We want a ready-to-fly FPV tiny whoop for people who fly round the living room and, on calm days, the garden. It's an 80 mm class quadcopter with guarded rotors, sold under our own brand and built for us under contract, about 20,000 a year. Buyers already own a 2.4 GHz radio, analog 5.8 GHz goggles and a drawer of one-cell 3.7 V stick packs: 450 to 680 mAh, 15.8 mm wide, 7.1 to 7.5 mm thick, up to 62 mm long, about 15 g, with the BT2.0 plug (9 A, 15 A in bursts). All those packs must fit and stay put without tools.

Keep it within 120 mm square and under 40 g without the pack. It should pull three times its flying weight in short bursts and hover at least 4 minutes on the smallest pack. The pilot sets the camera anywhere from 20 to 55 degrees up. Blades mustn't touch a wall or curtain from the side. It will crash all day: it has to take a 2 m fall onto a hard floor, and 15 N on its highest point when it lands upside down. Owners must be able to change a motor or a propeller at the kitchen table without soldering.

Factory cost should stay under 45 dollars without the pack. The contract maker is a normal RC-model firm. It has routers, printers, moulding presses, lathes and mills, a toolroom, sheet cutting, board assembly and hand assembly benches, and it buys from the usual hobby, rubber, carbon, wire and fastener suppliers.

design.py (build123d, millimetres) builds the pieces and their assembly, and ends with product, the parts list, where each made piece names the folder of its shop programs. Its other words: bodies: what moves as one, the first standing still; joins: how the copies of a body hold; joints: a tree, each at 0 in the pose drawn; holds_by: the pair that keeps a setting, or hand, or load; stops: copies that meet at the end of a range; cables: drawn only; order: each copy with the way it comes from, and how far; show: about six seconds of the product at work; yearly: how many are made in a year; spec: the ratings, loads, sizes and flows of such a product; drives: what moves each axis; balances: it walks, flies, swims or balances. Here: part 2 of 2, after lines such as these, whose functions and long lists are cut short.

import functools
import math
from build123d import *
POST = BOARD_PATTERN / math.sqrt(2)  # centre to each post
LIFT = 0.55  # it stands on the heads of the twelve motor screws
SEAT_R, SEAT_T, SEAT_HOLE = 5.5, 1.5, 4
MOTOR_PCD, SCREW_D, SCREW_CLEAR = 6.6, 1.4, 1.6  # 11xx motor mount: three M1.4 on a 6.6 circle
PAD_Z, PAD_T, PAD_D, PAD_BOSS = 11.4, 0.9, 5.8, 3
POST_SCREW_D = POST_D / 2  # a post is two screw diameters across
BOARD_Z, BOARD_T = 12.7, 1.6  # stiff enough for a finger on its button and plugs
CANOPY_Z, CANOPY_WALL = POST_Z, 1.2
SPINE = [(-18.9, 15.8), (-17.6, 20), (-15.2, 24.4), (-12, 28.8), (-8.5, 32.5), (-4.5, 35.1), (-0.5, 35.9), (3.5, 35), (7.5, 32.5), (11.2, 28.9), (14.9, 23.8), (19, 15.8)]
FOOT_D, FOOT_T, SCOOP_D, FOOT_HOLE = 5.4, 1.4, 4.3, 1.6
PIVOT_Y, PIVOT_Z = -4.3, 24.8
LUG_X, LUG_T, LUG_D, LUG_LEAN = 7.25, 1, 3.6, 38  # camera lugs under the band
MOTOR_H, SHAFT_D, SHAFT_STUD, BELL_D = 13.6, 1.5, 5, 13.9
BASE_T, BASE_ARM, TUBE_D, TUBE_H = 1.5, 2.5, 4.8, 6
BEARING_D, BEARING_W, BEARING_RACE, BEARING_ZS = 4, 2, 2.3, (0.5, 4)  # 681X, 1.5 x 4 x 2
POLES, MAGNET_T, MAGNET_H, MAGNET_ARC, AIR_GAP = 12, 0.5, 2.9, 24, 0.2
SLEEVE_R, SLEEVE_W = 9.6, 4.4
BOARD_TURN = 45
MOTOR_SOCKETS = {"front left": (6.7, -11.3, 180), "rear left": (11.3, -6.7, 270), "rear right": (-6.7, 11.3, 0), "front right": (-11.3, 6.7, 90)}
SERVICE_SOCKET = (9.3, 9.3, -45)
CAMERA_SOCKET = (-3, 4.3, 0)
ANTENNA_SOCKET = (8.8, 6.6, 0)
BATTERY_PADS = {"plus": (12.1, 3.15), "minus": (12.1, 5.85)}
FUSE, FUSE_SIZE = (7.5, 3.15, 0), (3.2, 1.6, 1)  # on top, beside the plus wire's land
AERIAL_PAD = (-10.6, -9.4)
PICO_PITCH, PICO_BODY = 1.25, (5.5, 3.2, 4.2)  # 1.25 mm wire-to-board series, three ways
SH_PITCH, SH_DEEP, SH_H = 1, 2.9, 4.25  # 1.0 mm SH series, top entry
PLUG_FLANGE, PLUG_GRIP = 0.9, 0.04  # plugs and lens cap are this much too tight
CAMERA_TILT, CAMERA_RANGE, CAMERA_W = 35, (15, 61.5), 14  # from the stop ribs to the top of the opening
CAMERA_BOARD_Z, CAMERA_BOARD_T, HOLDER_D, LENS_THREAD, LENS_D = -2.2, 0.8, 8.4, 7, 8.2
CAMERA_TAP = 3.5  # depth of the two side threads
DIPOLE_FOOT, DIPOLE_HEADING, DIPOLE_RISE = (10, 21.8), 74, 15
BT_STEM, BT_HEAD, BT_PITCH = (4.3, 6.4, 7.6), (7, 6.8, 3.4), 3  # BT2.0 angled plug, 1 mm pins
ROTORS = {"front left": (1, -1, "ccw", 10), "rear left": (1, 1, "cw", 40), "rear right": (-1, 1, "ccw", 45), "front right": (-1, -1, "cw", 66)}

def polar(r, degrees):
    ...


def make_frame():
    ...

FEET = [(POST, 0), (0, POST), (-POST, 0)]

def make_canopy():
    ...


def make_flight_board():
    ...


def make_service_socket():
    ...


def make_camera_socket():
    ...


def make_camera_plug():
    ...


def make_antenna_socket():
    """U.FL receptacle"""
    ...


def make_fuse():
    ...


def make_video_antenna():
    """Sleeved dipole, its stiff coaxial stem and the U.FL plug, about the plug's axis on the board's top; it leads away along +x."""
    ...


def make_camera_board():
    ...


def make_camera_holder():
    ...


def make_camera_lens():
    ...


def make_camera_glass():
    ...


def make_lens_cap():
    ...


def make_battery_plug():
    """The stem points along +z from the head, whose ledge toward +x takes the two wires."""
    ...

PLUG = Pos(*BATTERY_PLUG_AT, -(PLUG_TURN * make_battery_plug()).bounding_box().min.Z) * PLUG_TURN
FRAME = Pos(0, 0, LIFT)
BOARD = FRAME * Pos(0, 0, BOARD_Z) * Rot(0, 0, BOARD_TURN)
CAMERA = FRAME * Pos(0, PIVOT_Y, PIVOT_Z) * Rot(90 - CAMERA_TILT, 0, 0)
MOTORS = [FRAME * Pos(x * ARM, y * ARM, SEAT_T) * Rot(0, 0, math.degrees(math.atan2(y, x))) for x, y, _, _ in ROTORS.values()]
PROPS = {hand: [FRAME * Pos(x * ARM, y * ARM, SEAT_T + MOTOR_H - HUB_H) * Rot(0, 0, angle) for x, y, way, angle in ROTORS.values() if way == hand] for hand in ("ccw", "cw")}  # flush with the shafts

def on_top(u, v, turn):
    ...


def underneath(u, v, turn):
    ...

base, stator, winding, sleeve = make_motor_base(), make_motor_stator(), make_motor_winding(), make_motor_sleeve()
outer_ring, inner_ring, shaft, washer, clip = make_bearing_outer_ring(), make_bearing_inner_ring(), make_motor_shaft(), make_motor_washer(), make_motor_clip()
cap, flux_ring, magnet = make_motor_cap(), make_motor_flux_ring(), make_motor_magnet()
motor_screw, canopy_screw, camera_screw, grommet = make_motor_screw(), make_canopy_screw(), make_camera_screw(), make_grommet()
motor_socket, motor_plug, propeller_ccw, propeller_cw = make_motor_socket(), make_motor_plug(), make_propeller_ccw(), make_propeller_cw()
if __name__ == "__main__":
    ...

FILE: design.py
    assembly = Compound(children=[
        FRAME * make_frame(),  # Frame-1
        *[place * base for place in MOTORS],  # Motor base
        *[place * stator for place in MOTORS],  # Motor stator
        *[place * winding for place in MOTORS],  # Motor winding
        *[place * sleeve for place in MOTORS],  # Motor lead sleeve
        *[place * Pos(0, 0, z) * outer_ring for place in MOTORS for z in BEARING_ZS],  # Bearing outer ring
        *[place * Pos(0, 0, z) * inner_ring for place in MOTORS for z in BEARING_ZS],  # Bearing inner ring
        *[place * shaft for place in MOTORS],  # Motor shaft
        *[place * washer for place in MOTORS],  # Motor washer
        *[place * clip for place in MOTORS],  # Motor clip
        *[place * cap for place in MOTORS],  # Motor cap
        *[place * flux_ring for place in MOTORS],  # Motor flux ring
        *[place * Rot(0, 0, 360 / POLES * k) * magnet for place in MOTORS for k in range(POLES)],  # Motor magnet
        *[place * Rot(0, 0, 120 * k) * Pos(MOTOR_PCD / 2, 0, -SEAT_T) * Rot(180, 0, 0) * motor_screw for place in MOTORS for k in range(3)],  # Motor screw
        *[place * propeller_ccw for place in PROPS["ccw"]],  # Propeller CCW
        *[place * propeller_cw for place in PROPS["cw"]],  # Propeller CW
        BOARD * make_flight_board(),  # Flight board-1
        *[FRAME * Pos(x, y, PAD_Z) * grommet for x, y in (*FEET, (0, -POST))],  # Grommet
        *[underneath(*at) * motor_socket for at in MOTOR_SOCKETS.values()],  # Motor socket
        *[underneath(*at) * motor_plug for at in MOTOR_SOCKETS.values()],  # Motor plug
        underneath(*SERVICE_SOCKET) * make_service_socket(),  # Service socket-1
        on_top(*CAMERA_SOCKET) * make_camera_socket(),  # Camera socket-1
        on_top(*CAMERA_SOCKET) * make_camera_plug(),  # Camera plug-1
        on_top(*ANTENNA_SOCKET) * make_antenna_socket(),  # Antenna socket-1
        on_top(*FUSE) * make_fuse(),  # Fuse-1
        on_top(*ANTENNA_SOCKET[:2], DIPOLE_HEADING - BOARD_TURN) * make_video_antenna(),  # Video antenna-1
        PLUG * make_battery_plug(),  # Battery plug-1
        FRAME * make_canopy(),  # Canopy-1
        *[FRAME * Pos(x, y, CANOPY_Z + FOOT_T - 0.15) * canopy_screw for x, y in FEET],  # Canopy screw
        CAMERA * make_camera_board(),  # Camera board-1
        CAMERA * make_camera_holder(),  # Camera holder-1
        CAMERA * make_camera_lens(),  # Camera lens-1
        CAMERA * make_camera_glass(),  # Camera glass-1
        CAMERA * make_lens_cap(),  # Lens cap-1
        *[CAMERA * Rot(0, turn, 0) * Pos(0, 0, LUG_X + LUG_T + 0.03) * camera_screw for turn in (90, -90)],  # Camera screw
    ])


def at(x, y, z):
    """A point of the frame, as it stands over the floor."""
    return [x, y, z + LIFT]


def point(place, *local):
    return list((place * Pos(*local)).position)


def way(place, *local):
    return list((place * Pos(*local)).position - place.position)


def copies(piece, motor, each=1):
    return [f"{piece}-{motor * each + k + 1}" for k in range(each)]


def stator_side(motor):
    return [name for piece, each in (("Motor base", 1), ("Motor stator", 1), ("Motor winding", 1), ("Motor lead sleeve", 1), ("Bearing outer ring", 2)) for name in copies(piece, motor, each)]


def bell_side(motor):
    return [name for piece, each in (("Motor shaft", 1), ("Motor cap", 1), ("Motor flux ring", 1), ("Motor magnet", POLES), ("Bearing inner ring", 2), ("Motor washer", 1), ("Motor clip", 1)) for name in copies(piece, motor, each)]


# Lead of each motor: the middle of the twisted three between sleeve and plug
LEAD_D, LEAD_TWIST, LEAD_LAY = 0.9, 0.52, 12
LEADS = {
    "front left": [(19, -16.2, 3.7), (18.2, -11, 1.7), (15.6, -6.2, 1.6)],
    "rear left": [(19, 16.7, 3.9), (18, 12.1, 1.8), (14.7, 7.3, 1.4)],
    "rear right": [(-19, 16.2, 3.7), (-18.1, 11.9, 1.9), (-14.9, 7.2, 1.5)],
    "front right": [(-18.6, -16.1, 4), (-16.1, -11.9, 1.9), (-13.5, -6.5, 2.2)],
}


def motor_lead(motor, name):
    """Three wires, twisted along the lead's way and spread at sleeve and plug."""
    plug_top = underneath(*MOTOR_SOCKETS[name]) * Pos(0, 0, PICO_BODY[2] + PLUG_FLANGE)
    sleeve_end = MOTORS[motor] * Pos(-SLEEVE_R, 0, 1.7)
    ways = [Vector(way(MOTORS[motor], -1, 0, 0)), Vector(0, 0, 1)]
    middle = Edge.make_spline([sleeve_end.position, *(Vector(at(*p)) for p in LEADS[name]), plug_top.position], tangents=ways, scale=False)
    ends = [Vector(way(sleeve_end, 0, 1, 0)), Vector(way(plug_top, 1, 0, 0))]
    steps = round(middle.length / 2)
    across, frames = ends[0], []
    for k in range(steps + 1):
        along = middle % (k / steps)
        across = (across - along * across.dot(along)).normalized()
        frames.append((middle @ (k / steps), across, along.cross(across)))
    last = math.atan2(ends[1].dot(frames[-1][2]), ends[1].dot(frames[-1][1]))
    twist = last + math.pi * round((2 * math.pi * (middle.length - 6) / LEAD_LAY - last) / math.pi)
    wires = []
    for flat, phase in ((1, math.pi / 6), (0, -math.pi / 2), (-1, 5 * math.pi / 6)):
        def spot(k):
            centre, u, v = frames[k]
            s = k / steps
            angle, spread = twist * s * s * (3 - 2 * s), math.cos(math.pi / 2 * min(k, steps - k, 4) / 4) ** 2
            side, up = flat * PICO_PITCH * spread + LEAD_TWIST * math.cos(phase) * (1 - spread), LEAD_TWIST * math.sin(phase) * (1 - spread)
            return centre + u * (side * math.cos(angle) - up * math.sin(angle)) + v * (side * math.sin(angle) + up * math.cos(angle))
        wire = Edge.make_spline([spot(k) for k in range(steps + 1)], tangents=ways, scale=False)
        wires.append({"d": LEAD_D, "finish": "black rubber", "through": [["airframe", list(wire @ (k / steps)), list(wire % (k / steps))] for k in range(steps + 1)]})
    return wires


def wire(d, finish, points, ways, bodies=None):
    """A wire on a smooth curve through the points, with the two ways in which it starts and ends."""
    curve = Edge.make_spline([Vector(p) for p in points], tangents=[Vector(w).normalized() for w in ways], scale=False)
    return {"d": d, "finish": finish, "through": [[body, list(p), list(curve.tangent_at(curve.param_at_point(Vector(p))))] for body, p in zip(bodies or ["airframe"] * len(points), points)]}


def battery_wire(pole, finish, pin, lean, loop):
    points = [point(BOARD, *BATTERY_PADS[pole], 0), *(at(*p) for p in loop), point(PLUG, BT_STEM[0] / 2 + 1.2, pin * BT_PITCH / 2, BT_HEAD[2])]
    return wire(1.6, finish, points, [(lean, 0.1, -1), way(PLUG, -0.7, -0.2, -1)])


CAMERA_LOOP = [(-4.8, 1.8, 23.4), (-3.6, 5.6, 26.8), (-1.1, 9.9, 24.5), (0.4, 7.4, 20.3)]  # slack for tilting, and for plugging in with the canopy off


def camera_wire(pin, finish):
    plug_top = point(on_top(*CAMERA_SOCKET), pin * SH_PITCH, 0, SH_H + PLUG_FLANGE)
    pad = point(CAMERA, pin * SH_PITCH + 1.5, 4, CAMERA_BOARD_Z)
    return wire(0.6, finish, [plug_top, *(at(x + pin * 0.8, y, z) for x, y, z in CAMERA_LOOP), pad], [(0, 0, 1), way(CAMERA, 0, 0.3, 1)], ["airframe"] * (len(CAMERA_LOOP) + 1) + ["camera"])


MOTOR = "brushless outrunner motor 1102, 22000 KV, 3.7 V 24 W, shaft 1.5, with ball bearings"
PROPELLER = "Gemfan 45mm-3 propeller, three blades, 1.5 inch pitch, push fit on a 1.5 shaft"
CAMERA_UNIT = "analog FPV camera 14 x 14, 1/3 inch CMOS, 1200 TVL, lens 1.8 mm, 5 V 0.5 W"
LENS_MOUNT = {"d": LENS_THREAD, "pitch": 0.35, "from": [0, 0, 1], "to": [0, 0, 4]}  # M7 board lens
CAMERA_PARTS = ["Camera board-1", "Camera holder-1", "Camera lens-1", "Camera glass-1", "Lens cap-1"]
PROPELLERS = ["Propeller CCW-1", "Propeller CW-1", "Propeller CCW-2", "Propeller CW-2"]
BOARD_SOCKETS = [*(f"Motor socket-{k + 1}" for k in range(4)), "Service socket-1", "Camera socket-1", "Antenna socket-1", "Fuse-1"]  # the fuse is soldered on with them
SPIN = [1 if hand == "ccw" else -1 for _, _, hand, _ in ROTORS.values()]


def thread(d, length, pitch):
    return [{"male": True, "d": d, "pitch": pitch, "from": [0, 0, 0], "to": [0, 0, -length]}]


def rotors(*turns):
    return {f"{name} rotor": 360 * turn * spin for name, turn, spin in zip(ROTORS, turns, SPIN)}


product = {
    "name": "FPV whoop quadcopter",
    "yearly": 20000,
    "pieces": {
        "Frame": {"folder": "frame", "material": "PP", "finish": "#1c1c1c plastic"},
        "Canopy": {"folder": "canopy", "material": "PP", "finish": "#6fe3dc plastic"},
        "Propeller CCW": {"bought": f"{PROPELLER}, anticlockwise", "material": "PC", "finish": "#008fa6 clear plastic", "grams": 0.43},
        "Propeller CW": {"bought": f"{PROPELLER}, clockwise", "material": "PC", "finish": "#008fa6 clear plastic", "grams": 0.43},
        "Grommet": {"folder": "grommet", "material": "silicone", "finish": "#aab6c0 rubber"},
        "Flight board": {"folder": "flight_board", "material": "FR4", "finish": "black plastic"},
        "Motor base": {"bought": MOTOR, "material": "aluminium 7075", "finish": "black anodised", "grams": 0.19,
                       "threads": [{"male": False, "d": SCREW_D, "pitch": 0.3, "from": [*polar(MOTOR_PCD / 2, 120 * k), 0], "to": [*polar(MOTOR_PCD / 2, 120 * k), BASE_T]} for k in range(3)]},
        "Motor stator": {"bought": MOTOR, "material": "silicon steel", "finish": "#6b6a2a paint", "grams": 0.54},
        "Motor winding": {"bought": MOTOR, "material": "copper", "finish": "copper", "grams": 0.4},
        "Motor lead sleeve": {"bought": MOTOR, "material": "polyolefin", "finish": "black rubber", "grams": 0.08},
        "Bearing outer ring": {"bought": MOTOR, "material": "bearing steel", "finish": "steel", "grams": 0.08},
        "Bearing inner ring": {"bought": MOTOR, "material": "bearing steel", "finish": "steel", "grams": 0.035},
        "Motor shaft": {"bought": MOTOR, "material": "hardened stainless steel 420", "finish": "stainless steel", "grams": 0.18},
        "Motor washer": {"bought": MOTOR, "material": "brass", "finish": "brass", "grams": 0.003},
        "Motor clip": {"bought": MOTOR, "material": "spring steel", "finish": "steel", "grams": 0.005},
        "Motor cap": {"bought": MOTOR, "material": "aluminium 7075", "finish": "#0c4652 paint", "grams": 0.2},
        "Motor flux ring": {"bought": MOTOR, "material": "low-carbon steel", "finish": "black paint", "grams": 0.5},
        "Motor magnet": {"bought": MOTOR, "material": "neodymium N52H", "finish": "nickel", "grams": 0.036},
        "Motor screw": {"bought": "cross-head screw M1.4 x 3, flat pan head 2.4, with thread lock", "material": "steel", "finish": "nickel", "grams": 0.05, "threads": thread(SCREW_D, 3, 0.3)},
        "Motor socket": {"bought": "top-entry header, 1.25 mm pitch, 3 ways", "material": "PA66", "finish": "#e6dfb8 plastic", "grams": 0.08},
        "Motor plug": {"bought": "crimp plug, 1.25 mm pitch, 3 ways, on the motor's lead", "material": "PA66", "finish": "white plastic", "grams": 0.05},
        "Service socket": {"bought": "top-entry header SH, 1.0 mm pitch, 4 ways, for USB", "material": "PA66", "finish": "#e9ddc0 plastic", "grams": 0.09},
        "Camera socket": {"bought": "top-entry header SH, 1.0 mm pitch, 3 ways", "material": "PA66", "finish": "#e9ddc0 plastic", "grams": 0.07},
        "Camera plug": {"bought": "crimp plug SH, 1.0 mm pitch, 3 ways, on the camera's lead", "material": "PA66", "finish": "#e9ddc0 plastic", "grams": 0.05},
        "Antenna socket": {"bought": "U.FL receptacle, 50 ohm", "material": "phosphor bronze", "finish": "gold", "grams": 0.02},
        "Fuse": {"bought": "chip fuse 1206, 15 A, fast", "material": "ceramic", "finish": "white plastic", "grams": 0.02},
        "Video antenna": {"bought": "5.8 GHz sleeve dipole on 1.13 coax with U.FL plug", "material": "brass and polyolefin", "finish": "#232323 plastic", "grams": 0.9},
        "Battery plug": {"bought": "BT2.0 angled battery plug, 2 poles, 9 A, 15 A burst, with 22 AWG leads 40 long", "material": "PA66", "finish": "white plastic", "grams": 1.1},
        "Canopy screw": {"bought": "thread-forming screw 1.2 x 4, washer head, cross recess", "material": "steel", "finish": "blackened steel", "grams": 0.08, "threads": thread(POST_SCREW_D, 4, -0.4)},
        "Camera board": {"bought": CAMERA_UNIT, "material": "FR4", "finish": "#101a14 plastic", "grams": 0.6},
        "Camera holder": {"bought": CAMERA_UNIT, "material": "PC", "finish": "black plastic", "grams": 0.3,
                          "threads": [{"male": False, "d": SCREW_D, "pitch": 0.3, "from": [side * LUG_X, 0, 0], "to": [side * (LUG_X - CAMERA_TAP), 0, 0]} for side in (1, -1)] + [{"male": False, **LENS_MOUNT}]},
        "Camera lens": {"bought": CAMERA_UNIT, "material": "aluminium", "finish": "black anodised", "grams": 0.5, "threads": [{"male": True, **LENS_MOUNT}]},
        "Camera glass": {"bought": CAMERA_UNIT, "material": "glass", "finish": "#3a3040 glass", "grams": 0.35},
        "Lens cap": {"bought": CAMERA_UNIT, "material": "PC", "finish": "clear", "grams": 0.2},
        "Camera screw": {"bought": "cross-head screw M1.4 x 4, pan head 2.6, with a nylon patch as thread lock (no adhesive: the holder is PC)", "material": "steel", "finish": "nickel", "grams": 0.075, "threads": thread(SCREW_D, 4, 0.3)},
    },
    "bodies": {
        "airframe": ["Frame-1"],
        **{name: [*bell_side(k), PROPELLERS[k]] for k, name in enumerate(ROTORS)},
        "camera": [*CAMERA_PARTS, "Camera screw-1", "Camera screw-2"],
    },
    "joins": [
        *([PROPELLERS[k], f"Motor shaft-{k + 1}", "press"] for k in range(4)),  # 0.01 tight over 4 mm: holds about 45 N and 35 mN m, against 0.5 N and 2.9 mN m
        *([f"Grommet-{k + 1}", "Frame-1", "press"] for k in range(4)),
        *([f"Grommet-{k + 1}", "Flight board-1", "snap"] for k in range(3)),
        *([name, "Flight board-1", "solder"] for name in BOARD_SOCKETS),
        *([f"Motor plug-{k + 1}", f"Motor socket-{k + 1}", "press"] for k in range(4)),
        ["Camera plug-1", "Camera socket-1", "press"],
        ["Video antenna-1", "Antenna socket-1", "snap"],
        ["Video antenna-1", "Canopy-1", "snap"],  # the clip takes the dipole's lever, 4 mN m at 30 g, and keeps the plug from turning and lifting
        ["Camera holder-1", "Camera board-1", "glue"],  # inside the bought camera
        ["Camera glass-1", "Camera lens-1", "glue"],  # several elements, held by a bonded ring
        ["Lens cap-1", "Camera lens-1", "press"],
    ],
    "joints": [
        *({"name": f"{name} rotor", "type": "hinge", "on": "airframe", "moves": name, "at": point(place, 0, 0, TUBE_H / 2), "axis": [0, 0, 1]} for name, place in zip(ROTORS, MOTORS)),
        {"name": "camera tilt", "type": "hinge", "on": "airframe", "moves": "camera", "at": at(0, PIVOT_Y, PIVOT_Z), "axis": [-1, 0, 0],
         "range": [angle - CAMERA_TILT for angle in CAMERA_RANGE], "holds_by": ["Camera holder-1", "Canopy-1"]},  # two screws clamp the lugs: 35 mN m, against 1 at 10 g
    ],
    "stops": [{"joint": "camera tilt", "at": angle - CAMERA_TILT, "between": [piece, "Canopy-1"]} for angle, piece in zip(CAMERA_RANGE, ("Camera board-1", "Lens cap-1"))],
    # 0.434 mN m an ampere: 1.5 mN m at 3.5 A, and 2.9 at the peak of 6.6 A, which the propeller takes up at 36,000 rpm.
    # That rotor then lifts about 0.5 N. All four together are held to 5.3 A each, and lift about 3.3 times the 50 g that it weighs with its cell. It hovers at 17,500 rpm and 1.8 A a motor.
    "drives": [{"joint": f"{name} rotor", "by": [f"Motor stator-{k + 1}", f"Motor flux ring-{k + 1}"], "rated": 0.0015, "peak": 0.0029, "speed": 216000, "brake": False} for k, name in enumerate(ROTORS)],
    "balances": True,  # it flies; at rest it stands on its motor screws, or on its cell
    # Rails: the cell, 3.7 to 4.35 V, comes by the keyed plug and the blue (+) and white (-) wires to J1 and J6, and on from J1 through the 15 A fuse F1. The drives step it down to 1.1 V in hover and 2.7 V at the peak,
    # so it gives 4 A in hover and would give 22 A with all four at the peak, the 1.2 A for the 5 V rail included; it is held to 15 A.
    #   Cell voltage: four drives (U11 to U14, each with three half bridges of 12 A), by sockets J11 to J14 and three black wires to each motor, 6.6 A at most.
    #   5 V, 0.8 A drawn, from the 3 A boost converter U8: camera (socket J3; red, black and yellow wires), video amplifier U15, and the regulator U9. On USB, U1 keeps U15 off: 0.45 A.
    #   3.3 V, 0.35 A drawn, from U9: controller U1, inertial sensor U2, overlay U3, log memory U4, receiver U5 and U7 (wire aerial at J5), video transmitter U6 (dipole at J4).
    # Limits, set in the controller: the drives report their speed, and it is capped at 36,000 rpm, which holds a motor to 6.6 A and 18 W.
    # By the four speeds and the shunt (R1, U10) the throttle is held to the battery plug's 15 A from the start, and eased to its 9 A after ten seconds; the motors then take 5.3 and 3.9 A.
    # The motor wires, about 0.1 mm2 in silicone, lose 0.2 W each at the peak. They and the 1.25 mm plugs, which are sold for 1 A, lie in the propellers' wash, as on all such craft.
    # There is no brake, encoder or stop button. The controller warns of a flat cell;
    # the drives sense back-EMF and cut out on a stall, the radio disarms them, and the plug cuts the supply.
    "cables": [
        *(one for k, name in enumerate(ROTORS) for one in motor_lead(k, name)),
        # The two soft wires come down between the cell, the cage's leg and the duct, and reach the end of a centred 62 mm pack. Their slack lies in a loop
        battery_wire("plus", "#5f86dc rubber", -1, 0.4, [(8.1, 11.1, 9.9), (9.5, 11.9, 3.1), (13.2, 15, 0.4), (13.6, 19.4, 0.4), (6.7, 23.1, 0.7)]),
        battery_wire("minus", "white plastic", 1, 0.6, [(7.7, 12.8, 9.5), (10.5, 13.9, 3.3), (14.2, 17.6, 2.1), (14.5, 21.1, 4.3), (9.5, 22.7, 7.7)]),
        camera_wire(-1, "yellow plastic"), camera_wire(0, "red plastic"), camera_wire(1, "black rubber"),
        wire(0.4, "copper", [point(BOARD, *AERIAL_PAD, BOARD_T), at(2.7, -13.1, 16.9), at(8.5, -9.8, 17.8), at(12.9, -4.4, 17.9), at(10.9, 1.1, 18.9), at(7, 5, 20)], [(0, 0, 1), (-1, 1, 0.2)]),  # receiver aerial, 31 mm
    ],
    "order": [
        {"put": ["Frame-1"]},
        *({"put": [*stator_side(k), *bell_side(k)], "from": [0, 0, 1], "travel": 20} for k in range(4)),
        {"put": [f"Motor screw-{k + 1}" for k in range(12)], "from": [0, 0, -1], "travel": 8},
        {"group": "board", "steps": [
            {"put": ["Flight board-1"]},
            {"put": BOARD_SOCKETS[:5], "from": [0, 0, -1], "travel": 8},
            {"put": BOARD_SOCKETS[5:], "from": [0, 0, 1], "travel": 8},
            *({"put": [f"Grommet-{k + 1}"], "from": [x / POST, y / POST, 0], "travel": 8} for k, (x, y) in enumerate(FEET)),
        ]},
        {"put": ["Grommet-4"], "from": [0, 0, 1], "travel": 8},
        {"put": ["@board"], "from": [0, 0, 1], "travel": 15},
        {"put": [f"Motor plug-{k + 1}" for k in range(4)], "from": [0, 0, -1], "travel": 16},
        {"put": ["Battery plug-1"], "from": [0, 0, -1], "travel": 15},  # its wires are soldered to the board beforehand, and it is drawn down with them
        {"put": ["Video antenna-1"], "from": [0, 0, 1], "travel": 8},
        {"group": "head", "steps": [
            {"put": ["Canopy-1"]},
            {"put": CAMERA_PARTS, "path": [[0, 3, -3], [0, 0, -20]]},
            {"put": ["Camera screw-1"], "from": [1, 0, 0], "travel": 14},
            {"put": ["Camera screw-2"], "from": [-1, 0, 0], "travel": 14},
        ]},
        {"put": ["Camera plug-1"], "from": [0, 0, 1], "travel": 8},  # the head is held beside the board, on its lead
        {"put": ["@head"], "from": [0, 0, 1], "travel": 25},  # its clip comes down over the coax
        {"put": [f"Canopy screw-{k + 1}" for k in range(3)], "from": [0, 0, 1], "travel": 22},
        # Each propeller is pressed on while a finger or the bench backs its motor seat
        *({"put": [name], "path": [[0, 0, 6], [20 * x, 0, 3]]} for name, (x, *_) in zip(PROPELLERS, ROTORS.values())),
    ],
    "show": [
        {"move": {"camera tilt": CAMERA_RANGE[0] + 1 - CAMERA_TILT}, "seconds": 0.7},
        {"move": {"camera tilt": CAMERA_RANGE[1] - 1 - CAMERA_TILT}, "seconds": 0.9},
        {"move": {"camera tilt": 0, **rotors(1, 1, 1, 1)}, "seconds": 1},
        {"move": rotors(5, 5, 5, 5), "seconds": 1.4, "steady": True},
        {"move": rotors(7, 9, 9, 7), "seconds": 1, "steady": True},
        {"move": rotors(11, 11, 13, 9), "seconds": 1, "steady": True},
    ],
    "spec": {"grams": 35, "volts": 3.7, "size": [107, 107, None], "loads": [
        *({"on": name, "newtons": 0.5, "way": [0, 0, 1], "at": point(place, 0, 0, MOTOR_H - 1)} for name, place in zip(PROPELLERS, MOTORS)),  # full thrust
        {"on": "Canopy-1", "newtons": 15, "way": [0, 0, -1], "at": at(0, *SPINE[6])},  # a landing upside down, at 30 g
    ]},
}
